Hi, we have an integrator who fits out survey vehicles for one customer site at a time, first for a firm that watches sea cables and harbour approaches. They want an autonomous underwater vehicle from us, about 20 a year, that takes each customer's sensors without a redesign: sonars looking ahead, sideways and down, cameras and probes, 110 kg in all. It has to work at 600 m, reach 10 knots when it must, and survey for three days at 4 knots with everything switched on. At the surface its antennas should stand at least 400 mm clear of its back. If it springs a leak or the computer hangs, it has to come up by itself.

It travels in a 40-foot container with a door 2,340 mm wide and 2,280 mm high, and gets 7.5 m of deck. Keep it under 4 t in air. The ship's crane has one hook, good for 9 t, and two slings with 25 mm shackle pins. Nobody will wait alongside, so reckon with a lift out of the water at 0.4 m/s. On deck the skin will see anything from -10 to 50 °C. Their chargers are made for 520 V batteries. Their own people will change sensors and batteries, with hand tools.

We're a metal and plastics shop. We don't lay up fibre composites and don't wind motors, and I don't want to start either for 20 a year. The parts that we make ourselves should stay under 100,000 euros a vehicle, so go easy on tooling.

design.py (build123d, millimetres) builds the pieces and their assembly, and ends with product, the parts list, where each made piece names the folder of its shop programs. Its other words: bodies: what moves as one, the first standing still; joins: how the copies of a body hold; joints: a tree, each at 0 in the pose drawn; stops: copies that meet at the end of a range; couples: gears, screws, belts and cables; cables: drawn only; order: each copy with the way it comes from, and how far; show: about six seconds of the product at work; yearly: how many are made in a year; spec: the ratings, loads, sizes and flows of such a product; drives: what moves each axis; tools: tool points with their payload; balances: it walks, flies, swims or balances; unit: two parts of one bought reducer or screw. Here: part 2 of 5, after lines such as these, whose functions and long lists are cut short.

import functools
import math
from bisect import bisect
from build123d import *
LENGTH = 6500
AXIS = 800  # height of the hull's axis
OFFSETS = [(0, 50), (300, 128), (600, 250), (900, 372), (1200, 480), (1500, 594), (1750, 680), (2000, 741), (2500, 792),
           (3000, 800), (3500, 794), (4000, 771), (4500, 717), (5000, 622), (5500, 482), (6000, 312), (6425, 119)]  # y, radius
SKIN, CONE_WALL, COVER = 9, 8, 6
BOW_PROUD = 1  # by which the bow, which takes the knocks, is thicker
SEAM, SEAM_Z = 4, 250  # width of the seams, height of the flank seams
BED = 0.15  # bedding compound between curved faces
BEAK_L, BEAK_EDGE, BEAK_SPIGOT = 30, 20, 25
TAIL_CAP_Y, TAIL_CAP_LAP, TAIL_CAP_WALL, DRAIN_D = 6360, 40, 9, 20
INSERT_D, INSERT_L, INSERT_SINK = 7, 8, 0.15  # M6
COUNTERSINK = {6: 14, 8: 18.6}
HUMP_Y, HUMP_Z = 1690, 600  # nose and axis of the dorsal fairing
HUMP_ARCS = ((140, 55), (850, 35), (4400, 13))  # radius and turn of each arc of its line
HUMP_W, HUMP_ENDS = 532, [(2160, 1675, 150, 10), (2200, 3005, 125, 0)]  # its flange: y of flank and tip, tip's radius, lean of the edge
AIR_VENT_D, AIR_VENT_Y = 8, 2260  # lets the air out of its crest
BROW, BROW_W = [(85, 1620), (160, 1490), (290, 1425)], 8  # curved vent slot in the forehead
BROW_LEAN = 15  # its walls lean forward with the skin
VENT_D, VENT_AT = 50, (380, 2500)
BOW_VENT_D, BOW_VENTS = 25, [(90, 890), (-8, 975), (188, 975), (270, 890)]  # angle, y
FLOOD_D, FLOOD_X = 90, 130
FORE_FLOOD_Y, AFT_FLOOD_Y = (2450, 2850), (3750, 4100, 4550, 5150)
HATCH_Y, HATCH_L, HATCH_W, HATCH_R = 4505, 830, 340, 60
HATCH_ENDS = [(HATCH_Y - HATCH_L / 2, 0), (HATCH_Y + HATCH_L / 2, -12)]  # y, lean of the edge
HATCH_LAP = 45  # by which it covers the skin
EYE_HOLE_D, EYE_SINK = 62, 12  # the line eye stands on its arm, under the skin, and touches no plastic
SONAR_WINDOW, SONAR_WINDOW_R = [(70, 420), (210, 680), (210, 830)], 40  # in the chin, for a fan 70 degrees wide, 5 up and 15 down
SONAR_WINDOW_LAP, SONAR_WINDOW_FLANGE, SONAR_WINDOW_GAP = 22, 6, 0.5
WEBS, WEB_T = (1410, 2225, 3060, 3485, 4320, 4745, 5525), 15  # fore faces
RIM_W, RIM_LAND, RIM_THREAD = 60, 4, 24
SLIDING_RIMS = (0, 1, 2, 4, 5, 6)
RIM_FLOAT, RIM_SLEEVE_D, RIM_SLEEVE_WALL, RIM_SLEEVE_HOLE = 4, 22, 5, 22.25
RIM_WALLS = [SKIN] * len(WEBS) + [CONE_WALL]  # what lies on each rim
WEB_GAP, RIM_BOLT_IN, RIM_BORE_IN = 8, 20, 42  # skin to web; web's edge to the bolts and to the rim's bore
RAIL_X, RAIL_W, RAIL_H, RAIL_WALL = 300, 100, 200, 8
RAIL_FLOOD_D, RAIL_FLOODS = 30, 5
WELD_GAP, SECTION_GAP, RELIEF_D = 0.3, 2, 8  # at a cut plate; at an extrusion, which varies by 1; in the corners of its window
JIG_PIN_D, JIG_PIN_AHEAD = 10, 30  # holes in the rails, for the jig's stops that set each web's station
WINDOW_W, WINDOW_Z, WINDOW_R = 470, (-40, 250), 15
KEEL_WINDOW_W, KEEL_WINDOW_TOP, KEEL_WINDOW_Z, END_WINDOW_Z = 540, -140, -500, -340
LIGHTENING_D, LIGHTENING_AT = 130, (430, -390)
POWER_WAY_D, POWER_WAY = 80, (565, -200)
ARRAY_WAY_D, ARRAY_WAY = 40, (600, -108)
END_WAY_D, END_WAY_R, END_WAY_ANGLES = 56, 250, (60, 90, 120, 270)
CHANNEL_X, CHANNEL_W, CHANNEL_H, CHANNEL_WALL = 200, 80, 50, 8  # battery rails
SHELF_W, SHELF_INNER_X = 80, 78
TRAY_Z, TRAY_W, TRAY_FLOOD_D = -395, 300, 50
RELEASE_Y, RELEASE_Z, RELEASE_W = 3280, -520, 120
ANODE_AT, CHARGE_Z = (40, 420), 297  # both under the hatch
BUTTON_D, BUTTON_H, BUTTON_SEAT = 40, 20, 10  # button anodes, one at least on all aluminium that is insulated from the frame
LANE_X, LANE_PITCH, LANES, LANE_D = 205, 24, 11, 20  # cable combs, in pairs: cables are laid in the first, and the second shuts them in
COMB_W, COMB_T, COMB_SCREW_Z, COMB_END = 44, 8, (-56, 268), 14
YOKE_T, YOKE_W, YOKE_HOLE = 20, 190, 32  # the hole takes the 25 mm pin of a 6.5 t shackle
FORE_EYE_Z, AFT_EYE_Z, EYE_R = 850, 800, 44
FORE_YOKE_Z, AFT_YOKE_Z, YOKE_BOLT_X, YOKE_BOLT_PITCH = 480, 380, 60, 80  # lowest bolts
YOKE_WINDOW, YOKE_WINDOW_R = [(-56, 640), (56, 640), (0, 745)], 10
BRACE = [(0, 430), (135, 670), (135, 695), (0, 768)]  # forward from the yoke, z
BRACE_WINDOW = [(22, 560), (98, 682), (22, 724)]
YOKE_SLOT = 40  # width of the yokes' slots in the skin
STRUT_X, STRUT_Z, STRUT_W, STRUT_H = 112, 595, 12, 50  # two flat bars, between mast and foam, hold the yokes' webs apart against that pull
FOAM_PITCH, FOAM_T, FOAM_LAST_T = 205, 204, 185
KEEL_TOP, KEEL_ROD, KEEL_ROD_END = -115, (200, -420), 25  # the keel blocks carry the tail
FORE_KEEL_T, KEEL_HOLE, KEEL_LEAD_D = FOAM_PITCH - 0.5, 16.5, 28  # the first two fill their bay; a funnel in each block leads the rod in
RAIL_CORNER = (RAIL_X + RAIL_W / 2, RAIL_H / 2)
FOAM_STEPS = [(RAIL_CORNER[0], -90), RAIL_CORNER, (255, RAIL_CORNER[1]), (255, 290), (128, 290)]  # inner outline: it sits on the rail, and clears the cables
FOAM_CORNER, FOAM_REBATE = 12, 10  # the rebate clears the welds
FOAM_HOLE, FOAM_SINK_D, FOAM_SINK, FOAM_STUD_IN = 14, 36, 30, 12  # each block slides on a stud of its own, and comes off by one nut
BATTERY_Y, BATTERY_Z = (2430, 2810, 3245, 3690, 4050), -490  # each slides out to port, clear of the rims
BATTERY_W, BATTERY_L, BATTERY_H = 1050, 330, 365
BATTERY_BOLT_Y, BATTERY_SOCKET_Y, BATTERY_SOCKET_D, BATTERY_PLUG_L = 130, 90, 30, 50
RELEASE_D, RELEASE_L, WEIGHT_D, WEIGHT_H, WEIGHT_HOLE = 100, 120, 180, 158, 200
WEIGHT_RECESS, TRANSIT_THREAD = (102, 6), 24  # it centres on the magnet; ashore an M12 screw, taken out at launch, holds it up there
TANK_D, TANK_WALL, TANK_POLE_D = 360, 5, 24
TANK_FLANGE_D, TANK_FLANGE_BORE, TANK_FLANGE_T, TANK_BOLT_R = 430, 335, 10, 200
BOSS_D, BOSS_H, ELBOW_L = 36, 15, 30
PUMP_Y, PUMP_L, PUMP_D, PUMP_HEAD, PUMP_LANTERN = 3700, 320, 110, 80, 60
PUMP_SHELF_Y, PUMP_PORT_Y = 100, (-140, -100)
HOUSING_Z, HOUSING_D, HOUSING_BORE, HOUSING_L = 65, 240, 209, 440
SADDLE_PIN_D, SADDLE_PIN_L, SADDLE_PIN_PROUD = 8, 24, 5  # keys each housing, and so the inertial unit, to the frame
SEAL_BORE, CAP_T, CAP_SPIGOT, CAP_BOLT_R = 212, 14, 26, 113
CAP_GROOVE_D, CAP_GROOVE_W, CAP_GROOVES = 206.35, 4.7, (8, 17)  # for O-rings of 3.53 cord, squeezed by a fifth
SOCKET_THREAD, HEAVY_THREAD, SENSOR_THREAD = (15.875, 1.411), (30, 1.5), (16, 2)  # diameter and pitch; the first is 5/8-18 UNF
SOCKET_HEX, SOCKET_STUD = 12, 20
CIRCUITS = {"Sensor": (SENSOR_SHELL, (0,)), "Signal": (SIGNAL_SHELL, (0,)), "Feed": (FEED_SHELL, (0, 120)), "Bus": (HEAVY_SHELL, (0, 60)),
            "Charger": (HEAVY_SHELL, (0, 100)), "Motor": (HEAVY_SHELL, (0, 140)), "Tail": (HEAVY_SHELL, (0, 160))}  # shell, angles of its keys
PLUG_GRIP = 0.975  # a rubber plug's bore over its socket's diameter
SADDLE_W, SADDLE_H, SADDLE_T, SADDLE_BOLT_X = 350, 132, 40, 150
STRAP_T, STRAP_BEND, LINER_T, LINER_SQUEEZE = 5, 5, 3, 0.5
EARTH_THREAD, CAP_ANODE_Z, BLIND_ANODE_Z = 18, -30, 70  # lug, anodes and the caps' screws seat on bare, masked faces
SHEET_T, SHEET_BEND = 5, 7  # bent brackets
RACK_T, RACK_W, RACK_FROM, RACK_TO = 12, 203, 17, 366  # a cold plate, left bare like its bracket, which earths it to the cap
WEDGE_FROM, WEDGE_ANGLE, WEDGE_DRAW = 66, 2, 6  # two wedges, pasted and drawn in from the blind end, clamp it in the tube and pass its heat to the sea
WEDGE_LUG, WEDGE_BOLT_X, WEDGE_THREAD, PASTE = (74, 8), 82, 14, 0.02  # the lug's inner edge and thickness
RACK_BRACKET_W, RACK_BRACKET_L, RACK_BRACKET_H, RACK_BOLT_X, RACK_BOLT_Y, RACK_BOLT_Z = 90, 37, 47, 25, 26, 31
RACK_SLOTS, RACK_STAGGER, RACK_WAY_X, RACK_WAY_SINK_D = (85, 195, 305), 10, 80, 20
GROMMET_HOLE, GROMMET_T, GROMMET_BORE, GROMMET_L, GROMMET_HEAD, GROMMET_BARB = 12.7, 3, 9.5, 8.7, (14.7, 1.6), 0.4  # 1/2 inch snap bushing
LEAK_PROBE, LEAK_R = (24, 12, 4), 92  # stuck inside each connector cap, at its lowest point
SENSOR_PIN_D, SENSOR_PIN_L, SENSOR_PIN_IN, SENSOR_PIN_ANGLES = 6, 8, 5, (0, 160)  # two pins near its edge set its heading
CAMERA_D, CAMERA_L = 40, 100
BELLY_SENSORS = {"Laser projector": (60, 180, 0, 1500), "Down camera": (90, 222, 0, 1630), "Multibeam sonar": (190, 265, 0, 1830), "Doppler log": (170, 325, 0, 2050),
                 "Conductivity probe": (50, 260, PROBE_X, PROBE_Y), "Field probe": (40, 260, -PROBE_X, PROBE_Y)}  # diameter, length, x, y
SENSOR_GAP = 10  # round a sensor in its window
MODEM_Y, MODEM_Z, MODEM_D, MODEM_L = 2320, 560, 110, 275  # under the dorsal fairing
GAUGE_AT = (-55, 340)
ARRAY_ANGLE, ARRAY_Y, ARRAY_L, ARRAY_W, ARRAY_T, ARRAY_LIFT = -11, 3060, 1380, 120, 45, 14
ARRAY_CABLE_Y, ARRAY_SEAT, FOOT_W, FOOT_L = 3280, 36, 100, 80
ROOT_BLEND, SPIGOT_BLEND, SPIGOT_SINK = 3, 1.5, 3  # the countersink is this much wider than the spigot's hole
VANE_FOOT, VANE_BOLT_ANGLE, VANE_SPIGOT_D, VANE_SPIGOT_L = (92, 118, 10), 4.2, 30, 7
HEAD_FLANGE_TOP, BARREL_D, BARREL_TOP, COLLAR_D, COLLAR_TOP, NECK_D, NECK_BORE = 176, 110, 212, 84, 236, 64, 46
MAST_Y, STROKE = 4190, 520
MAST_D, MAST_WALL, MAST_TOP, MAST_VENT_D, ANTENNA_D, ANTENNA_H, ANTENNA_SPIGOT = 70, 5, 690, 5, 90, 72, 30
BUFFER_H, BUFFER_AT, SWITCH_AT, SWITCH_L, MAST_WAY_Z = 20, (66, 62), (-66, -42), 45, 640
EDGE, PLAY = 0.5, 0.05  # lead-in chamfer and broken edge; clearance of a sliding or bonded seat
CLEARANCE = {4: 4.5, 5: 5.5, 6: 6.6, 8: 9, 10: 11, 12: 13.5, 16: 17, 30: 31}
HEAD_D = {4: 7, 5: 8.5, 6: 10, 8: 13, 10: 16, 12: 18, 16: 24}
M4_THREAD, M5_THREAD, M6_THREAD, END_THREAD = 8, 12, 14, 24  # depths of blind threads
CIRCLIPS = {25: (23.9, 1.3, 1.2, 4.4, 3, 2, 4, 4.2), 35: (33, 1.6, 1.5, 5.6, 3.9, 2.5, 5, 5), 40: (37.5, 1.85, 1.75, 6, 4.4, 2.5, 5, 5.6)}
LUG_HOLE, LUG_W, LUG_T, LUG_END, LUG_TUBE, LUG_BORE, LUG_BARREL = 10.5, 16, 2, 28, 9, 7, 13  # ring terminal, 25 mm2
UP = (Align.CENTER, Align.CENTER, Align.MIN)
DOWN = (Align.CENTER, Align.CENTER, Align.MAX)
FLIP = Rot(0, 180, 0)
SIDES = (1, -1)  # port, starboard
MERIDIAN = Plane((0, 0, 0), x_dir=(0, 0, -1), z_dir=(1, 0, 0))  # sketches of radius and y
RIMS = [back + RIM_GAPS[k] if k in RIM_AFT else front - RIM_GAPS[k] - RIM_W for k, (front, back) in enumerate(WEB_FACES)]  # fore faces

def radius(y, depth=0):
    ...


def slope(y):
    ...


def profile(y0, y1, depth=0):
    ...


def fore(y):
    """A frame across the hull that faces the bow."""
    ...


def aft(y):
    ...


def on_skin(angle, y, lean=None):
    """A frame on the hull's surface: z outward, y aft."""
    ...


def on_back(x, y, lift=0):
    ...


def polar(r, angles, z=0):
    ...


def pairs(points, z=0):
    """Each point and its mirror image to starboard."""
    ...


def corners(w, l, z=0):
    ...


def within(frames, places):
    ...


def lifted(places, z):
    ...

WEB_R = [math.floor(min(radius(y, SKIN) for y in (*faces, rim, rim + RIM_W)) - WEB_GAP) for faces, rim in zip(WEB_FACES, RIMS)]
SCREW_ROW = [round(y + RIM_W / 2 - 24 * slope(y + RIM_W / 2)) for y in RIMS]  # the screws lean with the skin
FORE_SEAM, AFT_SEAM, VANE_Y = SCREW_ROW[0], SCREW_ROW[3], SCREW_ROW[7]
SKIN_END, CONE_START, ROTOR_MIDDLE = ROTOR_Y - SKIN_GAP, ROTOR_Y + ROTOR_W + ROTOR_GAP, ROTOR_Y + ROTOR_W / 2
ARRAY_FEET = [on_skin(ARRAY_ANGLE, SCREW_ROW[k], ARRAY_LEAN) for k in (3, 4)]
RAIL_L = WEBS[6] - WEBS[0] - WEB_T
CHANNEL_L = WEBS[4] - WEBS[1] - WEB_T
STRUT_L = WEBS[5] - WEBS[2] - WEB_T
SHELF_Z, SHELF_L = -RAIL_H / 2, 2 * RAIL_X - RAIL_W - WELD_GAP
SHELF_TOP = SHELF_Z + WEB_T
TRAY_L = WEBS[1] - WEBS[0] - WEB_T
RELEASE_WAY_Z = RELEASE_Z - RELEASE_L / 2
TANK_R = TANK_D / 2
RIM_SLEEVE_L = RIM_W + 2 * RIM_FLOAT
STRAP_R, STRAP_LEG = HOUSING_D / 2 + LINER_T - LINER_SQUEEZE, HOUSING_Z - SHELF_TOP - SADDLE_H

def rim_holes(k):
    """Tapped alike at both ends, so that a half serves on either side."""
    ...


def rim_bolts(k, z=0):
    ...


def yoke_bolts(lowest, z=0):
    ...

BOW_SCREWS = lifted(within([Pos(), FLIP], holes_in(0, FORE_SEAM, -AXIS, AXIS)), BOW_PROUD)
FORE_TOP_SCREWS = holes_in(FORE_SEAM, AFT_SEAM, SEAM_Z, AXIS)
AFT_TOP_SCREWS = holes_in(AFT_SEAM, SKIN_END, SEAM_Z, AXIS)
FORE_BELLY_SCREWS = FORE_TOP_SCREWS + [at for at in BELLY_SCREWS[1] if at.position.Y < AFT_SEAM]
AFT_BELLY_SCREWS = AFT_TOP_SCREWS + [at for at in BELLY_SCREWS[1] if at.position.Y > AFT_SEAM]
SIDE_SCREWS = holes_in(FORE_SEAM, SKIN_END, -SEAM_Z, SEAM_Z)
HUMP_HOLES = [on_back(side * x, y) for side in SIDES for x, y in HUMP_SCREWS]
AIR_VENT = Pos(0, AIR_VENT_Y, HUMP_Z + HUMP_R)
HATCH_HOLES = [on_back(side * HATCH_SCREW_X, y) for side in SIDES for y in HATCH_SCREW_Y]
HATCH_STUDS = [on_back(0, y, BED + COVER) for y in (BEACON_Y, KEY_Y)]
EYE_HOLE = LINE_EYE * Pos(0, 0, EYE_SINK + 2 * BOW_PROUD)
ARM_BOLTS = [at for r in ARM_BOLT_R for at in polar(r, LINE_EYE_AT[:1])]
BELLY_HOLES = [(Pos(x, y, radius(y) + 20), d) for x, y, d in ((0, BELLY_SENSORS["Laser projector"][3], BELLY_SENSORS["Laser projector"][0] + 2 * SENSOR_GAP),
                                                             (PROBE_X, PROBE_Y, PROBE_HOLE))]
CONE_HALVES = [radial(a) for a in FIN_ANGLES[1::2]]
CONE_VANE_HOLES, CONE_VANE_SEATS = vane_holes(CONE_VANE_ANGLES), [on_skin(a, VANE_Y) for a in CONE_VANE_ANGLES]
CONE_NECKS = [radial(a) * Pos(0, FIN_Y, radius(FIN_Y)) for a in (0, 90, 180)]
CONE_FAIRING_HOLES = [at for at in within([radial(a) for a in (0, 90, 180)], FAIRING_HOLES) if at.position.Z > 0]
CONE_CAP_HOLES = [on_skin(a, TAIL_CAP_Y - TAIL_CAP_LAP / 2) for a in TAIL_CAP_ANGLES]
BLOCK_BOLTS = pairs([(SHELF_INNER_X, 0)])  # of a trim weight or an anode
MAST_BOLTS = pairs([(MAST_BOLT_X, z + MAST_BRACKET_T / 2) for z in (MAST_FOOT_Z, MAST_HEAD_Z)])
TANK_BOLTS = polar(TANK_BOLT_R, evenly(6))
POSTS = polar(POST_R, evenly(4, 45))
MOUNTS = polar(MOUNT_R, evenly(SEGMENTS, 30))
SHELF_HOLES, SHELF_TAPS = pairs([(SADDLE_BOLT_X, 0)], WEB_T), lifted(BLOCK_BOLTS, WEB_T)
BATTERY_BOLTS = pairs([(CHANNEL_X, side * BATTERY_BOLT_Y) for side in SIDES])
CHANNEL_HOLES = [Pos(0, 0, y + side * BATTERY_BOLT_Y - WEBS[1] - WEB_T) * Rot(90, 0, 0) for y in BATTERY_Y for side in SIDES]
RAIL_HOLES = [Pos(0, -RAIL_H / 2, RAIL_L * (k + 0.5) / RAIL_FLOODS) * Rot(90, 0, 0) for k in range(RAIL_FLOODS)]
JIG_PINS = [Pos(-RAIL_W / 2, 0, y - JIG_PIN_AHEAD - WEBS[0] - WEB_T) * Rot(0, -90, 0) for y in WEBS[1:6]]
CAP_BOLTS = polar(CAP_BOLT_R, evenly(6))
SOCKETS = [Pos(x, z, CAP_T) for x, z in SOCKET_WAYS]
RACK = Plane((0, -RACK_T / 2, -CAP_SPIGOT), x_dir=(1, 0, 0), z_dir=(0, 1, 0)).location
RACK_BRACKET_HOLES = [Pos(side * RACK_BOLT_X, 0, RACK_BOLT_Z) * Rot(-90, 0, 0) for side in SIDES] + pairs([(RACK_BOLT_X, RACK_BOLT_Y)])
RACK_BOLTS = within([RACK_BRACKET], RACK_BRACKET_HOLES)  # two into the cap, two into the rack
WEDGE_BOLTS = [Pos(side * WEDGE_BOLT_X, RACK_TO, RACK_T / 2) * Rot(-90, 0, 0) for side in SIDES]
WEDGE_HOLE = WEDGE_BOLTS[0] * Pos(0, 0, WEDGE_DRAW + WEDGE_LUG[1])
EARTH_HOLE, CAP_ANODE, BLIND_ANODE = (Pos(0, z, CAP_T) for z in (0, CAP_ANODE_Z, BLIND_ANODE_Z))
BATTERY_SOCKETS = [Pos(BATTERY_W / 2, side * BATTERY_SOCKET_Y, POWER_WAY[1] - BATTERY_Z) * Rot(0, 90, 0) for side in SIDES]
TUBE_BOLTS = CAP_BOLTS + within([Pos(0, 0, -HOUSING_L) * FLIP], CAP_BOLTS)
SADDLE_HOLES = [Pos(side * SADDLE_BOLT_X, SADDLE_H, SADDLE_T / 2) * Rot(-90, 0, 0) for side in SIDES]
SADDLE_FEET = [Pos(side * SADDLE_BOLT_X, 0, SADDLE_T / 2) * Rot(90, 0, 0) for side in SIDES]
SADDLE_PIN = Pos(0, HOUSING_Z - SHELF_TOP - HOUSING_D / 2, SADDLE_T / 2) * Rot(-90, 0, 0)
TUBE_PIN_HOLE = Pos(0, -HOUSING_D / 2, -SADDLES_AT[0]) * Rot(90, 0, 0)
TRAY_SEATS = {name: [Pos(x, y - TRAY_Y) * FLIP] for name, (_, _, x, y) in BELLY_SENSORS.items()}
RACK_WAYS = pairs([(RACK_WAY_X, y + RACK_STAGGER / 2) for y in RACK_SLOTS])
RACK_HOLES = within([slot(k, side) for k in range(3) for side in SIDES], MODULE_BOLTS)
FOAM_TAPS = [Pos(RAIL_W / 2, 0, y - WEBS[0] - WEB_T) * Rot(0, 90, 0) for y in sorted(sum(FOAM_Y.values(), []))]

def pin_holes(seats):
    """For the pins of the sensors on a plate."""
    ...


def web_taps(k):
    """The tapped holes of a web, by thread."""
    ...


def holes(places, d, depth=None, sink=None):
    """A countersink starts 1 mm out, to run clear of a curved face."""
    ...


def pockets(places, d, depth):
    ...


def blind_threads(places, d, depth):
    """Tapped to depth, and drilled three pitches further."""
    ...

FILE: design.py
def stepped(outside, inside=None, edge=EDGE):
    """The half section of a turned piece with its edges broken; outside and inside run z, diameter, z, diameter, z."""
    def stairs(sizes):
        return [(d / 2, z) for low, d, high in zip(sizes[::2], sizes[1::2], sizes[2::2]) for z in (low, high)]
    points = stairs(outside) + stairs(inside or (outside[0], 0, outside[-1]))[::-1]
    proud = [b for a, b, c in zip(points[-1:] + points, points, points[1:] + points[:1]) if b[0] and (b[0] - a[0]) * (c[1] - b[1]) > (b[1] - a[1]) * (c[0] - b[0])]
    with BuildSketch(Plane.XZ) as section:
        Polygon(*points, align=None)
        if edge:
            chamfer([v for v in section.vertices() if any(math.dist((v.X, v.Y), p) < 1e-6 for p in proud)], edge)
    return section.sketch


def groove(z, root_d, width):
    """A groove round a shaft, with its middle at z."""
    revolve(stepped((z - width / 2, root_d + 20, z + width / 2), (z - width / 2, root_d, z + width / 2), 0), Axis.Z, mode=Mode.SUBTRACT)


def bore_groove(z, root_d, width):
    """A groove in a bore, with its middle at z."""
    with Locations((0, 0, z)):
        Cylinder(root_d / 2, width, mode=Mode.SUBTRACT)


def clip_groove(d, z, way):
    """The middle, root diameter and width of the groove for a circlip that lies at z, on the side that way gives."""
    root, width = CIRCLIPS[d][:2]
    return z + way * width / 2, root, width


def band(front, back):
    """The section between two lines of the hull."""
    with BuildSketch(MERIDIAN) as section:
        Polygon(*front, *back[::-1], align=None)
    return section.sketch


@functools.cache
def hull(y0, y1, depth=0):
    with BuildPart() as body:
        revolve(band(profile(y0, y1, depth), [(0, y0), (0, y1)]), Axis.Y)
    return body.part


@functools.cache
def shell(y0, y1, outer=0, inner=SKIN):
    with BuildPart() as body:
        revolve(band(profile(y0, y1, outer), profile(y0, y1, inner)), Axis.Y)
    return body.part


def half_thickness(t):
    """Of a NACA four-digit section, as a share of its thickness, at t along the chord."""
    return 5 * (0.2969 * math.sqrt(t) - 0.126 * t - 0.3516 * t ** 2 + 0.2843 * t ** 3 - 0.0975 * t ** 4)


def foil(chord, thickness, tail=0, lean=0):
    """A section with its nose at the origin and its blunt tail, thickened by tail, toward +y; its thickness is set off at lean."""
    across = Vector(1, -math.tan(math.radians(lean)))
    offsets = [(thickness * half_thickness(t) + tail * t / 2, Vector(0, chord * t)) for t in ((k / 10) ** 2 for k in range(11))]
    flanks = [[middle + across * side * half for half, middle in offsets] for side in SIDES]
    with BuildLine(Plane.XY, mode=Mode.PRIVATE) as outline:
        for side, points in zip(SIDES, flanks):
            Spline(*points, tangents=[(across * side).normalized(), (points[-1] - points[-2]).normalized()], tangent_scalars=(1, 1))
        Line(flanks[0][-1], flanks[1][-1])
    return Face(Wire(outline.edges()))


def fin_section(z, lead, chord, thick):
    return Pos(0, lead, z) * foil(chord, chord * thick)


def foot(seat, w, l, t):
    """A rounded pad that beds on the hull, in the frame of its seat."""
    y = round(seat.position.Y)
    crown = radius(y) * math.hypot(1, slope(y))
    with BuildPart() as pad:
        with BuildSketch(Plane.XY.offset(-20)):
            RectangleRounded(w, l, 14)
        extrude(amount=50)
        with Locations(Pos(0, 0, -crown) * Rot(90, 0, 0)):
            Cylinder(crown + BED + t, 2 * l, mode=Mode.INTERSECT)
        add(seat.inverse() * hull(y - l, y + l, -BED), mode=Mode.SUBTRACT)
    return pad.part


def starboard(piece):
    with BuildPart() as other:
        mirror(piece, Plane.YZ)
    return other.part


# ---------------------------------------------------------------- Skin
def make_beak_cap():
    spigot = radius(BEAK_L, SKIN) - BED
    with BuildPart() as cap:
        with BuildSketch(Plane.XZ) as section:
            Polygon((CAMERA_D / 2, 0), (radius(0), 0), (radius(BEAK_L, -BOW_PROUD), BEAK_L), (spigot, BEAK_L), (spigot, BEAK_L + BEAK_SPIGOT), (CAMERA_D / 2, BEAK_L + BEAK_SPIGOT), align=None)
            fillet(section.vertices().group_by(Axis.Y)[0].sort_by(Axis.X)[-1], BEAK_EDGE)
            chamfer(section.vertices().group_by(Axis.Y)[-1], 1)
        revolve(axis=Axis.Z)
    return cap.part


def sonar_window_plan(grow=0):
    with BuildSketch() as plan:
        Polygon(*SONAR_WINDOW, *((-x, y) for x, y in SONAR_WINDOW[::-1]), align=None)
        fillet(plan.vertices(), SONAR_WINDOW_R)
        if grow:
            offset(amount=grow)
    return plan.sketch


def make_bow_fairing():
    with BuildPart() as bow:
        add(shell(BEAK_L + BED, FORE_SEAM - SEAM / 2, -BOW_PROUD))
        holes(BOW_SCREWS, CLEARANCE[8], 2 * SKIN, COUNTERSINK[8])
        holes([on_skin(*at) for at in BOW_VENTS], BOW_VENT_D, 2 * SKIN)
        holes([EYE_HOLE], EYE_HOLE_D, 2 * SKIN)
        extrude(sonar_window_plan(), -AXIS, mode=Mode.SUBTRACT)
    return bow.part


def make_sonar_window():
    """Rubber of water's own speed of sound, flush with the skin and bonded under it; its cord plies aren't drawn"""
    ends = (SONAR_WINDOW[0][1] - 2 * SONAR_WINDOW_LAP, SONAR_WINDOW[-1][1] + 2 * SONAR_WINDOW_LAP)
    with BuildPart() as pane:
        add(shell(*ends, -BOW_PROUD, SKIN + BED + SONAR_WINDOW_FLANGE))
        extrude(sonar_window_plan(SONAR_WINDOW_LAP), -AXIS, mode=Mode.INTERSECT)
        with BuildPart(mode=Mode.SUBTRACT):
            add(shell(*ends, -2 * BOW_PROUD, SKIN + BED))
            extrude(sonar_window_plan(-SONAR_WINDOW_GAP), -AXIS, mode=Mode.SUBTRACT)
    return pane.part


def quarter(y0, y1):
    """The skin between the centre seam and the port flank seam."""
    with BuildPart() as panel:
        add(shell(y0, y1))
        with Locations((SEAM / 2, 0, SEAM_Z + SEAM / 2)):
            Box(AXIS, LENGTH, AXIS, align=Align.MIN, mode=Mode.INTERSECT)
    return panel.part


FORE_PANEL = (FORE_SEAM + SEAM / 2, AFT_SEAM - SEAM / 2)
AFT_PANEL = (AFT_SEAM + SEAM / 2, SKIN_END)


def fore_top_openings():
    with BuildSketch() as plan:
        with Locations((0, MODEM_Y)):
            Circle(MODEM_D / 2 + SENSOR_GAP)
        with Locations((0, WEBS[2] + WEB_T + YOKE_T / 2)):
            RectangleRounded(YOKE_W - 30, YOKE_SLOT, 10)
    return plan.sketch


def seen_from_ahead(points, lean):
    """Points on the hull's back, as seen from above and so many degrees ahead."""
    return [tuple((Rot(-lean, 0, 0) * on_back(*point)).position)[:2] for point in points]


def brow_slot():
    with BuildSketch() as plan:
        with BuildLine(mode=Mode.PRIVATE) as brow:
            ThreePointArc(*seen_from_ahead(BROW, BROW_LEAN))
        SlotArc(brow.edge(), BROW_W)
    return plan.sketch


def aft_top_openings():
    with BuildSketch() as plan:
        with Locations((0, HATCH_Y)):
            RectangleRounded(HATCH_W - 2 * HATCH_LAP, HATCH_L - 2 * HATCH_LAP, 20)
    return plan.sketch


def belly_openings():
    with BuildSketch() as plan:
        for d, _, x, y in (BELLY_SENSORS[name] for name in ("Down camera", "Multibeam sonar", "Doppler log")):
            with Locations((x, y)):
                Circle(d / 2 + SENSOR_GAP)
        with Locations((0, RELEASE_Y)):
            Circle(WEIGHT_HOLE / 2)
    return plan.sketch


@functools.cache
def make_fore_top_port():
    with BuildPart() as panel:
        add(quarter(*FORE_PANEL))
        extrude(fore_top_openings(), AXIS, mode=Mode.SUBTRACT)
        extrude(Rot(BROW_LEAN, 0, 0) * brow_slot(), AXIS, both=True, mode=Mode.SUBTRACT)
        holes(FORE_TOP_SCREWS, CLEARANCE[8], 2 * SKIN, COUNTERSINK[8])
        holes(HUMP_HOLES, INSERT_D, 2 * SKIN)
        holes([on_back(*VENT_AT)], VENT_D, 2 * SKIN)
    return panel.part


def make_fore_top_starboard():
    return starboard(make_fore_top_port())


@functools.cache
def make_aft_top_port():
    with BuildPart() as panel:
        add(quarter(*AFT_PANEL))
        extrude(aft_top_openings(), AXIS, mode=Mode.SUBTRACT)
        holes(AFT_TOP_SCREWS, CLEARANCE[8], 2 * SKIN, COUNTERSINK[8])
        holes(HATCH_HOLES, INSERT_D, 2 * SKIN)
    return panel.part


def make_aft_top_starboard():
    return starboard(make_aft_top_port())


@functools.cache
def make_fore_belly_starboard():
    """Drawn upside down, as it is formed."""
    with BuildPart() as panel:
        add(quarter(*FORE_PANEL))
        extrude(belly_openings(), AXIS, mode=Mode.SUBTRACT)
        for at, d in BELLY_HOLES:
            holes([at], d, AXIS / 8)
        holes(FORE_BELLY_SCREWS, CLEARANCE[8], 2 * SKIN, COUNTERSINK[8])
        holes([on_back(FLOOD_X, y) for y in FORE_FLOOD_Y], FLOOD_D, 2 * SKIN)
    return panel.part


def make_fore_belly_port():
    return starboard(make_fore_belly_starboard())


@functools.cache
def make_aft_belly_starboard():
    with BuildPart() as panel:
        add(quarter(*AFT_PANEL))
        holes(AFT_BELLY_SCREWS, CLEARANCE[8], 2 * SKIN, COUNTERSINK[8])
        holes([on_back(FLOOD_X, y) for y in AFT_FLOOD_Y], FLOOD_D, 2 * SKIN)
    return panel.part


def make_aft_belly_port():
    return starboard(make_aft_belly_starboard())


@functools.cache
def make_side_port():
    with BuildPart() as panel:
        add(shell(FORE_PANEL[0], SKIN_END))
        Box(AXIS, LENGTH, 2 * SEAM_Z - SEAM, align=(Align.MIN, Align.MIN, Align.CENTER), mode=Mode.INTERSECT)
        holes(SIDE_SCREWS, CLEARANCE[8], 2 * SKIN, COUNTERSINK[8])
        holes([on_skin(ARRAY_ANGLE, ARRAY_CABLE_Y)], VENT_D, 2 * SKIN)
    return panel.part


def make_side_starboard():
    return starboard(make_side_port())


def hump(depth=0):
    """The teardrop of which the dorsal fairing shows the top."""
    with BuildPart() as body:
        with BuildSketch(MERIDIAN.shift_origin((0, 0, HUMP_Z))):
            with BuildLine():
                point, way = Vector(0, HUMP_Y + depth), Vector(1, 0)
                for r, turn in HUMP_ARCS:
                    arc = JernArc(point, way, r - depth, turn)
                    point, way = arc @ 1, arc % 1
                Polyline(point, (0, point.Y), (0, HUMP_Y + depth))
            make_face()
        revolve(axis=Axis((0, 0, HUMP_Z), (0, 1, 0)))
    return body.part


def hump_end(flank_y, tip_y, r, lean):
    """One end of the flange: a long arc from the flank runs into the round of the tip."""
    (w, flank), (_, tip) = seen_from_ahead([(HUMP_W / 2, flank_y), (0, tip_y)], lean)
    way = math.copysign(1, tip - flank)
    apart = abs(tip - flank) - r
    big = (w ** 2 + apart ** 2 - r ** 2) / (2 * (w - r))
    meet = Vector(w - big, flank) + Vector(big - w, way * apart).normalized() * big
    with BuildSketch() as plan:
        with BuildLine():
            TangentArc((w, flank), meet, tangent=(0, way))
            TangentArc((0, tip), meet, tangent=(1, 0))
            Polyline((w, flank), (w, flank - way * LENGTH / 3), (0, flank - way * LENGTH / 3))
            mirror(about=Plane.YZ)
        make_face()
    return plan.sketch


def trim_end(plan, lean):
    tilt = Rot(lean, 0, 0)
    extrude(tilt * plan, 3 * AXIS, dir=(tilt * Pos(0, 0, 1)).position, mode=Mode.INTERSECT)


def make_dorsal_fairing():
    front, back = HUMP_ENDS[0][1] - 200, HUMP_ENDS[1][1] + 100
    with BuildPart() as fairing:
        add(hull(front, back, -BED - COVER))
        add(hump())
        for end in HUMP_ENDS:
            trim_end(hump_end(*end), end[-1])
        add(hull(front, back, -BED), mode=Mode.SUBTRACT)
        add(hump(COVER), mode=Mode.SUBTRACT)
        holes(lifted(HUMP_HOLES, BED + COVER), CLEARANCE[6], 2 * COVER, COUNTERSINK[6])
        holes([AIR_VENT], AIR_VENT_D, 2 * COVER)
    return fairing.part


def hatch_end(y, lean):
    [(_, end)] = seen_from_ahead([(0, y)], lean)
    with BuildSketch() as plan:
        with Locations((0, end)):
            RectangleRounded(HATCH_W, 3 * HATCH_L, HATCH_R, align=(Align.CENTER, Align.MAX if y > HATCH_Y else Align.MIN))
    return plan.sketch


def hatch_windows():
    with BuildSketch() as plan:
        with Locations((0, MAST_Y)):
            Circle(ANTENNA_D / 2 + 3)
        with Locations((0, WEBS[5] - YOKE_T / 2)):
            RectangleRounded(YOKE_W + 20, YOKE_SLOT, 10)
            RectangleRounded(YOKE_SLOT, BRACE[1][0] + YOKE_T, 10, align=(Align.CENTER, Align.MAX))
    return plan.sketch


def make_hatch():
    with BuildPart() as hatch:
        add(shell(HATCH_Y - HATCH_L / 2 - 20, HATCH_Y + HATCH_L / 2 + 20, -BED - COVER, -BED))
        for y, lean in HATCH_ENDS:
            trim_end(hatch_end(y, lean), lean)
        extrude(hatch_windows(), AXIS, mode=Mode.SUBTRACT)
        holes(lifted(HATCH_HOLES, BED + COVER), CLEARANCE[6], 2 * COVER, COUNTERSINK[6])
        holes(HATCH_STUDS, CLEARANCE[16], 2 * COVER)
    return hatch.part


def make_tail_cone_half():
    with BuildPart() as cone:
        add(shell(CONE_START, TAIL_CAP_Y - SEAM / 2, 0, CONE_WALL))
        with Locations((0, 0, SEAM / 2)):
            Box(2 * AXIS, LENGTH, AXIS, align=(Align.CENTER, Align.MIN, Align.MIN), mode=Mode.INTERSECT)
        holes(CONE_NECKS, NECK_D + 2, 4 * SKIN)
        holes(CONE_VANE_HOLES, CLEARANCE[8], 2 * SKIN)
        holes(CONE_VANE_SEATS, VANE_SPIGOT_D, 2 * SKIN, VANE_SPIGOT_D + SPIGOT_SINK)
        holes(CONE_FAIRING_HOLES, INSERT_D, 2 * SKIN)
        holes(CONE_CAP_HOLES, CLEARANCE[6], 2 * SKIN, COUNTERSINK[6])
    return cone.part


def make_tail_cap():
    lap, end = TAIL_CAP_Y - TAIL_CAP_LAP, OFFSETS[-1][0]
    inner = CONE_WALL + TAIL_CAP_WALL
    with BuildPart() as cap:
        with BuildSketch(MERIDIAN):
            with BuildLine():
                Polyline(*profile(lap, end, inner)[::-1], *profile(lap, TAIL_CAP_Y, CONE_WALL + BED), *profile(TAIL_CAP_Y, end))
                TangentArc((0, LENGTH), (radius(end), end), tangent=(1, 0))
                TangentArc((0, LENGTH - TAIL_CAP_WALL), (radius(end, inner), end), tangent=(1, 0))
                Line((0, LENGTH), (0, LENGTH - TAIL_CAP_WALL))
            make_face()
        revolve(axis=Axis.Y)
        holes([aft(LENGTH)], DRAIN_D, 2 * TAIL_CAP_WALL)
        holes(lifted(within(CONE_HALVES, CONE_CAP_HOLES), -CONE_WALL), INSERT_D, 2 * TAIL_CAP_WALL)
    return cap.part


def make_array_foot(k):
    with BuildPart() as pad:
        with BuildSketch(Plane.XY.offset(ARRAY_LIFT)):
            RectangleRounded(FOOT_W, FOOT_L, 20)
        extrude(amount=-2 * ARRAY_LIFT)
        y = SCREW_ROW[3 + k]
        add(ARRAY_FEET[k].inverse() * hull(y - FOOT_L, y + FOOT_L, -BED), mode=Mode.SUBTRACT)
        Hole(CLEARANCE[8] / 2)
    return pad.part


# ---------------------------------------------------------------- Backbone
def section_window(x, z, w, h):
    """Where two extrusions pass through a web: it is laid against their top and outer faces, and all the play is on the other two."""
    shift = (SECTION_GAP - WELD_GAP) / 2
    with Locations(*pairs([(x - shift, z - shift)])):
        Rectangle(w + SECTION_GAP, h + SECTION_GAP, mode=Mode.SUBTRACT)
    with Locations(*within(pairs([(x, z)]), corners(w, h))):
        Circle(RELIEF_D / 2, mode=Mode.SUBTRACT)


def web_plan(k):
    with BuildSketch() as plan:
        Circle(WEB_R[k])
        if k in (0, 6):
            Circle(TANK_R + 6, mode=Mode.SUBTRACT)
            cuts = [(END_WAY_D, polar(END_WAY_R, END_WAY_ANGLES))]
        else:
            bottom = KEEL_WINDOW_Z if k in (2, 3) else END_WINDOW_Z
            for w, (low, high) in ((WINDOW_W, WINDOW_Z), (KEEL_WINDOW_W, (bottom, KEEL_WINDOW_TOP))):
                with Locations((0, (low + high) / 2)):
                    RectangleRounded(w, high - low, WINDOW_R, mode=Mode.SUBTRACT)
            section_window(RAIL_X, 0, RAIL_W, RAIL_H)
            if k in (2, 3):
                section_window(CHANNEL_X, BATTERY_Z - CHANNEL_H / 2, CHANNEL_W, CHANNEL_H)
            if k in (3, 4):
                section_window(STRUT_X, STRUT_Z, STRUT_W, STRUT_H)
            cuts = [(CLEARANCE[16], pairs([KEEL_ROD]))] * (k > 3) + [(POWER_WAY_D, pairs([POWER_WAY]))] * (k in (2, 3))
            cuts += [(LIGHTENING_D, pairs([LIGHTENING_AT]))] * (k < 5) + [(ARRAY_WAY_D, pairs([ARRAY_WAY]))] * (k < 3)
        cuts += {1: [(CLEARANCE[16], [Pos(GAUGE_AT)])], 2: [(ARRAY_WAY_D, [Pos(0, RELEASE_WAY_Z)])],
                 4: [(ARRAY_WAY_D, [Pos(0, MAST_WAY_Z)])], 5: [(CLEARANCE[HEAVY_THREAD[0]], [Pos(0, CHARGE_Z)])]}.get(k, [])
        for d, places in cuts:
            with Locations(*places):
                Circle(d / 2, mode=Mode.SUBTRACT)
    return plan.sketch


def web_bolt_holes(k):
    """The drilled holes of a web, by screw."""
    return {0: {12: ARM_BOLTS, 16: POSTS}, 2: {16: yoke_bolts(FORE_YOKE_Z)}, 4: {10: MAST_BOLTS}, 5: {16: yoke_bolts(AFT_YOKE_Z)}, 6: {12: MOUNTS}}.get(k, {})


def make_web(k):
    with BuildPart() as web:
        extrude(web_plan(k), WEB_T)
        for d, places in web_taps(k).items():
            holes(places, d)
        for d, places in web_bolt_holes(k).items():
            holes(places, CLEARANCE[d])
    return web.part


def rim_line(k):
    """The rim's outside, with a short land at its wider end."""
    front, back = RIMS[k], RIMS[k] + RIM_W
    land = front + RIM_LAND if slope(front + RIM_W / 2) < 0 else back - RIM_LAND
    return [(min(radius(y, RIM_WALLS[k] + BED), radius(land, RIM_WALLS[k] + BED)), y) for y in (front, land, back)]


def rim_bolt_hole(k):
    return RIM_SLEEVE_HOLE if k in SLIDING_RIMS else CLEARANCE[10]


def make_rim_half(k):
    bore = WEB_R[k] - RIM_BORE_IN
    with BuildPart() as rim:
        revolve(band(rim_line(k), [(bore, RIMS[k]), (bore, RIMS[k] + RIM_W)]), Axis.Y)
        with Locations((SEAM / 2, 0, 0)):
            Box(AXIS, LENGTH, 2 * AXIS, align=(Align.MIN, Align.MIN, Align.CENTER), mode=Mode.INTERSECT)
        holes(within([fore(RIMS[k])], rim_bolts(k)[:4]), rim_bolt_hole(k), 2 * RIM_W)
        blind_threads(rim_holes(k), 8, RIM_THREAD)
    return rim.part


def make_rim_sleeve():
    with BuildPart() as sleeve:
        Cylinder(RIM_SLEEVE_D / 2, RIM_SLEEVE_L, align=UP)
        Hole(RIM_SLEEVE_D / 2 - RIM_SLEEVE_WALL)
    return sleeve.part


def make_rail():
    with BuildPart() as rail:
        with BuildSketch():
            Rectangle(RAIL_W, RAIL_H)
            offset(amount=-RAIL_WALL, kind=Kind.INTERSECTION, mode=Mode.SUBTRACT)
        extrude(amount=RAIL_L)
        holes(RAIL_HOLES, RAIL_FLOOD_D, RAIL_H)
        holes(JIG_PINS, JIG_PIN_D, 2 * RAIL_WALL)
        holes(FOAM_TAPS, 10, 2 * RAIL_WALL)
    return rail.part


def make_battery_rail():
    with BuildPart() as rail:
        with BuildSketch():
            Rectangle(CHANNEL_W, CHANNEL_H, align=(Align.CENTER, Align.MIN))
            with Locations((0, CHANNEL_WALL)):
                Rectangle(CHANNEL_W - 2 * CHANNEL_WALL, CHANNEL_H, align=(Align.CENTER, Align.MIN), mode=Mode.SUBTRACT)
        extrude(amount=CHANNEL_L)
        holes(CHANNEL_HOLES, CLEARANCE[12], CHANNEL_H)
    return rail.part


def make_yoke_strut():
    with BuildPart() as strut:
        with BuildSketch():
            Rectangle(STRUT_W, STRUT_H)
        extrude(amount=STRUT_L)
    return strut.part


def make_shelf():
    with BuildPart() as shelf:
        Box(SHELF_L, SHELF_W, WEB_T, align=UP)
        holes(SHELF_HOLES, CLEARANCE[10])
        holes(SHELF_TAPS, 10)
    return shelf.part


def make_sensor_tray():
    with BuildPart() as tray:
        Box(TRAY_W, TRAY_L, WEB_T, align=UP)
        holes(sum(TRAY_SEATS.values(), []), CLEARANCE[16])
        holes(pin_holes(TRAY_SEATS), SENSOR_PIN_D)
        holes(corners(TRAY_W * 0.6, TRAY_L * 0.4), TRAY_FLOOD_D)
    return tray.part


def make_release_plate():
    with BuildPart() as plate:
        Box(2 * CHANNEL_X - CHANNEL_W - WELD_GAP, RELEASE_W, WEB_T, align=UP)
        Hole(16 / 2)
    return plate.part


def lane_z(k):
    return (k - 1) * LANE_PITCH


def make_cable_comb():
    low, high = COMB_SCREW_Z
    with BuildPart() as comb:
        with BuildSketch():
            with Locations((0, (low + high) / 2)):
                RectangleRounded(COMB_W, high - low + 2 * COMB_END, 8)
            with Locations(*((COMB_W / 2, lane_z(k)) for k in range(LANES))):
                SlotCenterToCenter(COMB_W, LANE_D, mode=Mode.SUBTRACT)
        extrude(amount=COMB_T)
        holes([Pos(0, z) for z in COMB_SCREW_Z], CLEARANCE[6])
    return comb.part


def yoke_plan(lowest, eye_z, window=None):
    with BuildSketch() as plan:
        with Locations((0, lowest + YOKE_BOLT_PITCH + 15)):
            RectangleRounded(YOKE_W, 2 * YOKE_BOLT_PITCH + 100, 20)
        shoulder, flank = lowest + 2 * YOKE_BOLT_PITCH + 40, EYE_R * math.cos(math.radians(15))
        Polygon((-YOKE_W / 2, shoulder), (YOKE_W / 2, shoulder), (YOKE_W / 2, eye_z - 150), (flank, eye_z + 11), (-flank, eye_z + 11), (-YOKE_W / 2, eye_z - 150), align=None)
        with Locations((0, eye_z)):
            Circle(EYE_R)
            Circle(YOKE_HOLE / 2, mode=Mode.SUBTRACT)
        if window:
            add(rounded(window, YOKE_WINDOW_R), mode=Mode.SUBTRACT)
    return plan.sketch


def brace_plan():
    with BuildSketch() as plan:
        Polygon(*BRACE, align=None)
        add(rounded(BRACE_WINDOW, YOKE_WINDOW_R), mode=Mode.SUBTRACT)
    return plan.sketch


def rounded(points, r):
    with BuildSketch() as plan:
        Polygon(*points, align=None)
        fillet(plan.vertices(), r)
    return plan.sketch


def make_fore_yoke():
    with BuildPart() as yoke:
        extrude(yoke_plan(FORE_YOKE_Z, FORE_EYE_Z), YOKE_T)
        chamfer(yoke.faces().filter_by(Plane.XY).edges(), EDGE)
        holes(yoke_bolts(FORE_YOKE_Z), CLEARANCE[16])
    return yoke.part


def make_aft_yoke():
    with BuildPart() as yoke:
        extrude(yoke_plan(AFT_YOKE_Z, AFT_EYE_Z, YOKE_WINDOW), YOKE_T)
        chamfer(yoke.faces().filter_by(Plane.XY).edges(), EDGE)
        holes(yoke_bolts(AFT_YOKE_Z), CLEARANCE[16])
    return yoke.part


def make_yoke_brace():
    with BuildPart() as brace:
        extrude(brace_plan(), YOKE_T)
        chamfer(brace.faces().filter_by(Plane.XY).edges(), EDGE)
    return brace.part


# ---------------------------------------------------------------- Buoyancy, batteries and trim
def foam_plan(r):
    (_, bottom), (inner, _) = FOAM_STEPS[0], FOAM_STEPS[-1]
    with BuildSketch() as plan:
        Polygon(*FOAM_STEPS[::-1], (AXIS, bottom), (AXIS, AXIS), (inner, AXIS), align=None)
        Circle(r, mode=Mode.INTERSECT)
        fillet(plan.vertices().sort_by_distance(Vector(RAIL_CORNER))[1:], FOAM_CORNER)
        with Locations(Vector(RAIL_CORNER) - Vector(1, 1) * 0.6 * FOAM_CORNER):
            Circle(FOAM_CORNER, mode=Mode.SUBTRACT)  # clears the rail's corner
    return plan.sketch


def foam_rebate():
    with BuildSketch() as plan:
        with Locations((RAIL_X, 0)):
            RectangleRounded(RAIL_W + 2 * FOAM_REBATE, RAIL_H + 2 * FOAM_REBATE, FOAM_CORNER)
    return plan.sketch


def foam_seat(r):
    return Pos(r - FOAM_SINK, 0, FOAM_T / 2) * Rot(0, 90, 0)

def make_foam_block(r):
    with BuildPart() as block:
        extrude(foam_plan(r), FOAM_T)
        for z in (0, FOAM_T - FOAM_REBATE):
            extrude(Pos(0, 0, z) * foam_rebate(), FOAM_REBATE, mode=Mode.SUBTRACT)
        holes([foam_seat(r)], FOAM_HOLE)
        pockets(lifted([foam_seat(r)], 2 * FOAM_SINK), FOAM_SINK_D, 2 * FOAM_SINK)
    return block.part


def make_keel_block(r, t=FOAM_T):
    with BuildPart() as block:
        with BuildSketch() as plan:
            with Locations((0, KEEL_TOP)):
                Rectangle(2 * AXIS, AXIS, align=(Align.CENTER, Align.MAX))
            Circle(r, mode=Mode.INTERSECT)
            fillet(plan.vertices(), FOAM_CORNER)
        extrude(amount=t)
        holes(pairs([KEEL_ROD], t), KEEL_HOLE, t, KEEL_LEAD_D)
    return block.part


def make_battery():
    with BuildPart() as battery:
        Box(BATTERY_W, BATTERY_L, BATTERY_H, align=UP)
        chamfer(battery.edges(), 12)
        with Locations(*BATTERY_SOCKETS):
            Cylinder(BATTERY_SOCKET_D / 2, 35, align=UP)
        pockets(within(BATTERY_BOLTS, [FLIP]), 12, 26)
    return battery.part


def make_battery_plug():
    with BuildPart() as plug:
        Box(44, BATTERY_PLUG_L, 62, align=UP)
        chamfer(plug.edges(), 5)
        pockets([FLIP], BATTERY_SOCKET_D * PLUG_GRIP, 36)
    return plug.part


def make_release_magnet():
    with BuildPart() as magnet:
        revolve(stepped((-RELEASE_L, RELEASE_D, 0, 16, WEB_T), edge=1), Axis.Z)
        pockets([Pos(0, 0, -RELEASE_L) * FLIP], 12, TRANSIT_THREAD)
    return magnet.part


def make_drop_weight():
    d, depth = WEIGHT_RECESS
    with BuildPart() as weight:
        revolve(stepped((0, WEIGHT_D, WEIGHT_H), (0, CLEARANCE[12], WEIGHT_H - depth, d, WEIGHT_H), 2), Axis.Z)
    return weight.part


def make_tank_half():
    inner = TANK_R - TANK_WALL
    with BuildPart() as half:
        with BuildSketch(Plane.XZ):
            with Locations((0, inner)):
                Circle(TANK_R)
                Circle(inner, mode=Mode.SUBTRACT)
                Rectangle(TANK_D, TANK_D, align=(Align.MIN, Align.MAX), mode=Mode.INTERSECT)
        revolve(axis=Axis.Z)
        Hole(TANK_POLE_D / 2)
    return half.part


def make_tank_flange():
    with BuildPart() as flange:
        Cylinder(TANK_FLANGE_D / 2, TANK_FLANGE_T, align=UP)
        Hole(TANK_FLANGE_BORE / 2)
        holes(TANK_BOLTS, CLEARANCE[8])
    return flange.part


def make_tank_boss():
    with BuildPart() as boss:
        revolve(stepped((-TANK_WALL, TANK_POLE_D - 1, 0, BOSS_D, BOSS_H)), Axis.Z)
        Hole(16 / 2)  # M16 x 1.5 port
    return boss.part


def make_hose_elbow():
    with BuildPart() as elbow:
        revolve(stepped((-12, 16, 0, 24, ELBOW_L)), Axis.Z)
        with Locations(Pos(0, 0, ELBOW_L / 2) * Rot(0, 90, 0)):
            Cylinder(9, ELBOW_L, align=UP)
        pockets([Pos(0, 0, ELBOW_L / 2 + 4), Pos(ELBOW_L, 0, ELBOW_L / 2) * Rot(0, 90, 0)], 8, ELBOW_L + 2)
    return elbow.part


def make_trim_pump():
    with BuildPart() as pump:
        with Locations(fore(0)):
            Cylinder(PUMP_D / 2, PUMP_L)
        chamfer(pump.edges().filter_by(GeomType.CIRCLE), 5)
        with Locations((0, 0, SHELF_TOP)):
            Box(2 * SHELF_INNER_X + 34, 2 * PUMP_SHELF_Y + 40, 10, align=UP)
            Box(PUMP_D / 2, 2 * PUMP_SHELF_Y, -SHELF_TOP - PUMP_D / 3, align=UP)
        with Locations((0, PUMP_HEAD + (PUMP_LANTERN - PUMP_L) / 2, 0)):
            Box(PUMP_D, PUMP_LANTERN, 56, mode=Mode.SUBTRACT)
        with Locations(*(Pos(0, y, 0) * Rot(0, 90, 0) for y in PUMP_PORT_Y)):
            Cylinder(11, PUMP_D / 2 + 15, align=UP)
        holes([fore(PUMP_HEAD + (PUMP_LANTERN - PUMP_L) / 2)], 14 + PLAY, PUMP_LANTERN + 0.2)
        holes(corners(2 * SHELF_INNER_X, 2 * PUMP_SHELF_Y, SHELF_TOP), CLEARANCE[10], 12)
    return pump.part


def make_trim_pump_shaft():
    with BuildPart() as shaft:
        Cylinder(7, 2 * PUMP_LANTERN)
        Cylinder(20, PUMP_LANTERN - 16)
        with PolarLocations(20, 3):
            Box(10, 6, 14, mode=Mode.SUBTRACT)
    return shaft.part


def make_shelf_block(length, height):
    """A trim weight or an anode, with two sunk bolt holes."""
    with BuildPart() as block:
        Box(length, SHELF_W - 10, height, align=UP)
        chamfer(block.edges().group_by(Axis.Z)[-1], 8)
        with Locations(*lifted(BLOCK_BOLTS, height)):
            CounterBoreHole(CLEARANCE[10] / 2, 10, height - 15)
    return block.part


def make_button_anode():
    with BuildPart() as anode:
        Cylinder(BUTTON_D / 2, BUTTON_H, align=UP)
        chamfer(anode.edges(), 1)
        with Locations((0, 0, BUTTON_H)):
            CounterBoreHole(CLEARANCE[6] / 2, HEAD_D[6] / 2 + 0.5, BUTTON_H - BUTTON_SEAT)
    return anode.part


# ---------------------------------------------------------------- Dry housings
def make_housing_tube():
    seat = CAP_SPIGOT + 2
    with BuildPart() as tube:
        revolve(stepped((-HOUSING_L, HOUSING_D, 0), (-HOUSING_L, SEAL_BORE, seat - HOUSING_L, HOUSING_BORE, -seat, SEAL_BORE, 0), 0.8), Axis.Z)
        blind_threads(TUBE_BOLTS, 6, M6_THREAD)
        pockets([TUBE_PIN_HOLE], SADDLE_PIN_D + PLAY, SADDLE_PIN_PROUD + 1)
    return tube.part


def end_cap():
    with BuildPart() as cap:
        revolve(stepped((-CAP_SPIGOT, SEAL_BORE - 2 * PLAY, 0, HOUSING_D, CAP_T), edge=1), Axis.Z)
        for z in CAP_GROOVES:
            groove(-z, CAP_GROOVE_D, CAP_GROOVE_W)
        holes(CAP_BOLTS, CLEARANCE[6])
    return cap.part


def make_connector_cap():
    with BuildPart() as cap:
        add(end_cap())
        holes(SOCKETS, SOCKET_THREAD[0])
        blind_threads(within([RACK], RACK_BOLTS[:2]) + [CAP_ANODE], 6, M6_THREAD)
    return cap.part


def make_power_cap():
    with BuildPart() as cap:
        add(make_connector_cap())
        holes(SOCKETS[4:], HEAVY_THREAD[0])
        blind_threads([EARTH_HOLE], 10, EARTH_THREAD)
    return cap.part


def make_blind_cap():
    with BuildPart() as cap:
        add(end_cap())
        Hole(16 / 2)  # M16 x 1.5 vacuum port
        blind_threads([BLIND_ANODE], 6, M6_THREAD)
    return cap.part


def socket_nose(circuit):
    (_, _, d, length, _, _), keys = CIRCUITS[circuit]
    with BuildPart() as nose:
        Cylinder(d / 2, length, align=UP)
        with Locations(*polar(d / 2, keys)):
            Box(3, 3, length, align=UP, mode=Mode.SUBTRACT)  # keyways
    return nose.part


def make_socket(circuit):
    ((d, _), flats, *_), _ = CIRCUITS[circuit]
    with BuildPart() as socket:
        with BuildSketch():
            RegularPolygon(flats / 2, 6, major_radius=False)
        extrude(amount=SOCKET_HEX)
        Cylinder(d / 2, SOCKET_STUD, align=DOWN)
        add(Pos(0, 0, SOCKET_HEX) * socket_nose(circuit))
    return socket.part


def make_plug(circuit):
    (_, _, bore, depth, d, length), keys = CIRCUITS[circuit]
    with BuildPart() as plug:
        revolve(stepped((0, d, length - 12, d - 6, length), edge=1), Axis.Z)
        pockets([FLIP], bore * PLUG_GRIP, depth + 1)
        with Locations(*polar(bore / 2, keys)):
            Box(2.6, 2.6, depth + 1, align=UP)  # keys
    return plug.part


def make_saddle():
    with BuildPart() as saddle:
        with BuildSketch() as plan:
            Rectangle(SADDLE_W, SADDLE_H, align=(Align.CENTER, Align.MIN))
            with Locations((0, HOUSING_Z - SHELF_TOP)):
                Circle(HOUSING_D / 2, mode=Mode.SUBTRACT)
            fillet(plan.vertices(), 3)
        extrude(amount=SADDLE_T)
        blind_threads(SADDLE_HOLES + SADDLE_FEET, 10, END_THREAD)
        pockets(lifted([SADDLE_PIN], 1), SADDLE_PIN_D, SADDLE_PIN_L - SADDLE_PIN_PROUD + 1)
    return saddle.part


def make_strap():
    r, low, end = STRAP_R, -STRAP_LEG, SADDLE_W / 2
    with BuildPart() as strap:
        with BuildSketch() as section:
            Circle(r + STRAP_T)
            Rectangle(2 * end, r + STRAP_T, align=(Align.CENTER, Align.MAX), mode=Mode.SUBTRACT)
            Rectangle(2 * (r + STRAP_T), STRAP_LEG, align=(Align.CENTER, Align.MAX))
            with Locations((0, low)):
                Rectangle(2 * end, STRAP_T, align=(Align.CENTER, Align.MIN))
            Circle(r, mode=Mode.SUBTRACT)
            Rectangle(2 * r, r, align=(Align.CENTER, Align.MAX), mode=Mode.SUBTRACT)
            for x, y, bend in ((r, low, STRAP_BEND + STRAP_T), (r + STRAP_T, low + STRAP_T, STRAP_BEND)):
                fillet([v for v in section.vertices() if math.dist((abs(v.X), v.Y), (x, y)) < 0.01], bend)
        extrude(amount=SADDLE_T)
        holes(within([Pos(0, low - SADDLE_H)], SADDLE_HOLES), CLEARANCE[10], 2 * STRAP_T)
    return strap.part


def make_strap_liner():
    with BuildPart() as liner:
        revolve(stepped((0, 2 * STRAP_R, SADDLE_T), (0, 2 * (STRAP_R - LINER_T), SADDLE_T), 0), Axis.Z, 180)
    return liner.part


def angle_section(length, height):
    """Bent sheet in the YZ plane: one leg lies along y, the other stands at y = 0."""
    with BuildSketch(Plane.YZ) as section:
        Polygon((0, 0), (length, 0), (length, SHEET_T), (SHEET_T, SHEET_T), (SHEET_T, height), (0, height), align=None)
        for at, bend in ((0, SHEET_BEND + SHEET_T), (SHEET_T, SHEET_BEND)):
            fillet(section.vertices().sort_by_distance((at, at, 0))[0], bend)
    return section.sketch


def rack_edge(y):
    """A point on the rack's tapered edge."""
    return (RACK_W / 2 - (y - WEDGE_FROM) * math.tan(math.radians(WEDGE_ANGLE)), y)


def make_rack():
    half = [(RACK_W / 2, RACK_FROM), rack_edge(WEDGE_FROM), rack_edge(RACK_TO)]
    with BuildPart() as rack:
        with BuildSketch() as plan:
            Polygon(*half, *((-x, y) for x, y in half[::-1]), align=None)
            rows = plan.vertices().group_by(Axis.Y)
            fillet(rows[0] + rows[-1], 3)
        extrude(amount=RACK_T)
        with Locations(*lifted(RACK_WAYS, RACK_T)):
            CounterBoreHole(GROMMET_HOLE / 2, RACK_WAY_SINK_D / 2, RACK_T - GROMMET_T)
        holes(RACK_BOLTS[2:], 6)
        holes(RACK_HOLES, 4)
        blind_threads(WEDGE_BOLTS, 5, WEDGE_THREAD)
    return rack.part


def wedge_plan():
    (lug, t), crown, tip, heel = WEDGE_LUG, HOUSING_BORE / 2 - PASTE, WEDGE_FROM + WEDGE_DRAW, RACK_TO + WEDGE_DRAW
    with BuildSketch() as plan:
        Polygon(rack_edge(tip), (crown, tip), (crown, heel + t), (lug, heel + t), (lug, heel), rack_edge(heel), align=None)
        fillet(plan.vertices().sort_by_distance(Vector(rack_edge(heel)))[0], 3.5)
    return plan.sketch


def make_rack_wedge():
    with BuildPart() as wedge:
        extrude(wedge_plan(), RACK_T)
        with Locations(Pos(0, 0, RACK_T / 2) * Rot(-90, 0, 0)):
            Cylinder(HOUSING_BORE / 2 - PASTE + 0.001, HOUSING_L, align=UP, rotation=(0, 0, 90), mode=Mode.INTERSECT)  # crowned to the tube's bore
        holes([WEDGE_HOLE], CLEARANCE[5], WEDGE_LUG[1] + 1)
    return wedge.part


def make_rack_bracket():
    with BuildPart() as bracket:
        extrude(angle_section(RACK_BRACKET_L, RACK_BRACKET_H), RACK_BRACKET_W / 2, both=True)
        holes(RACK_BRACKET_HOLES, CLEARANCE[6], 2 * SHEET_T)
    return bracket.part


def make_grommet():
    hole, bore, (head, t), catch = GROMMET_HOLE / 2, GROMMET_BORE / 2, GROMMET_HEAD, -GROMMET_T - 2 * PLAY
    with BuildPart() as grommet:
        with BuildSketch(Plane.XZ):
            Polygon((bore, t), (head / 2, t), (head / 2, 0), (hole - PLAY, 0), (hole - PLAY, catch), (hole + GROMMET_BARB, catch),
                    (hole - GROMMET_BARB, -GROMMET_L), (bore, -GROMMET_L), align=None)
        revolve(axis=Axis.Z)
        with PolarLocations(hole, 4):
            Box(hole, 1.5, GROMMET_L, align=DOWN, mode=Mode.SUBTRACT)  # between its four fingers
    return grommet.part


def make_earth_lug():
    with BuildPart() as lug:
        with BuildSketch():
            Circle(LUG_W / 2)
            Rectangle(LUG_END - LUG_BARREL + 1, LUG_W - 6, align=(Align.MIN, Align.CENTER))
            Circle(LUG_HOLE / 2, mode=Mode.SUBTRACT)
        extrude(amount=LUG_T)
        mouth = Pos(LUG_END, 0, LUG_TUBE / 2 + PLAY) * Rot(0, 90, 0)
        with Locations(mouth):
            Cylinder(LUG_TUBE / 2, LUG_BARREL, align=DOWN)
        pockets([mouth], LUG_BORE, LUG_BARREL - 2)
    return lug.part


def make_leak_probe():
    with BuildPart() as probe:
        Box(*LEAK_PROBE, align=UP)
        fillet(probe.edges().filter_by(Axis.Z), 3)
    return probe.part
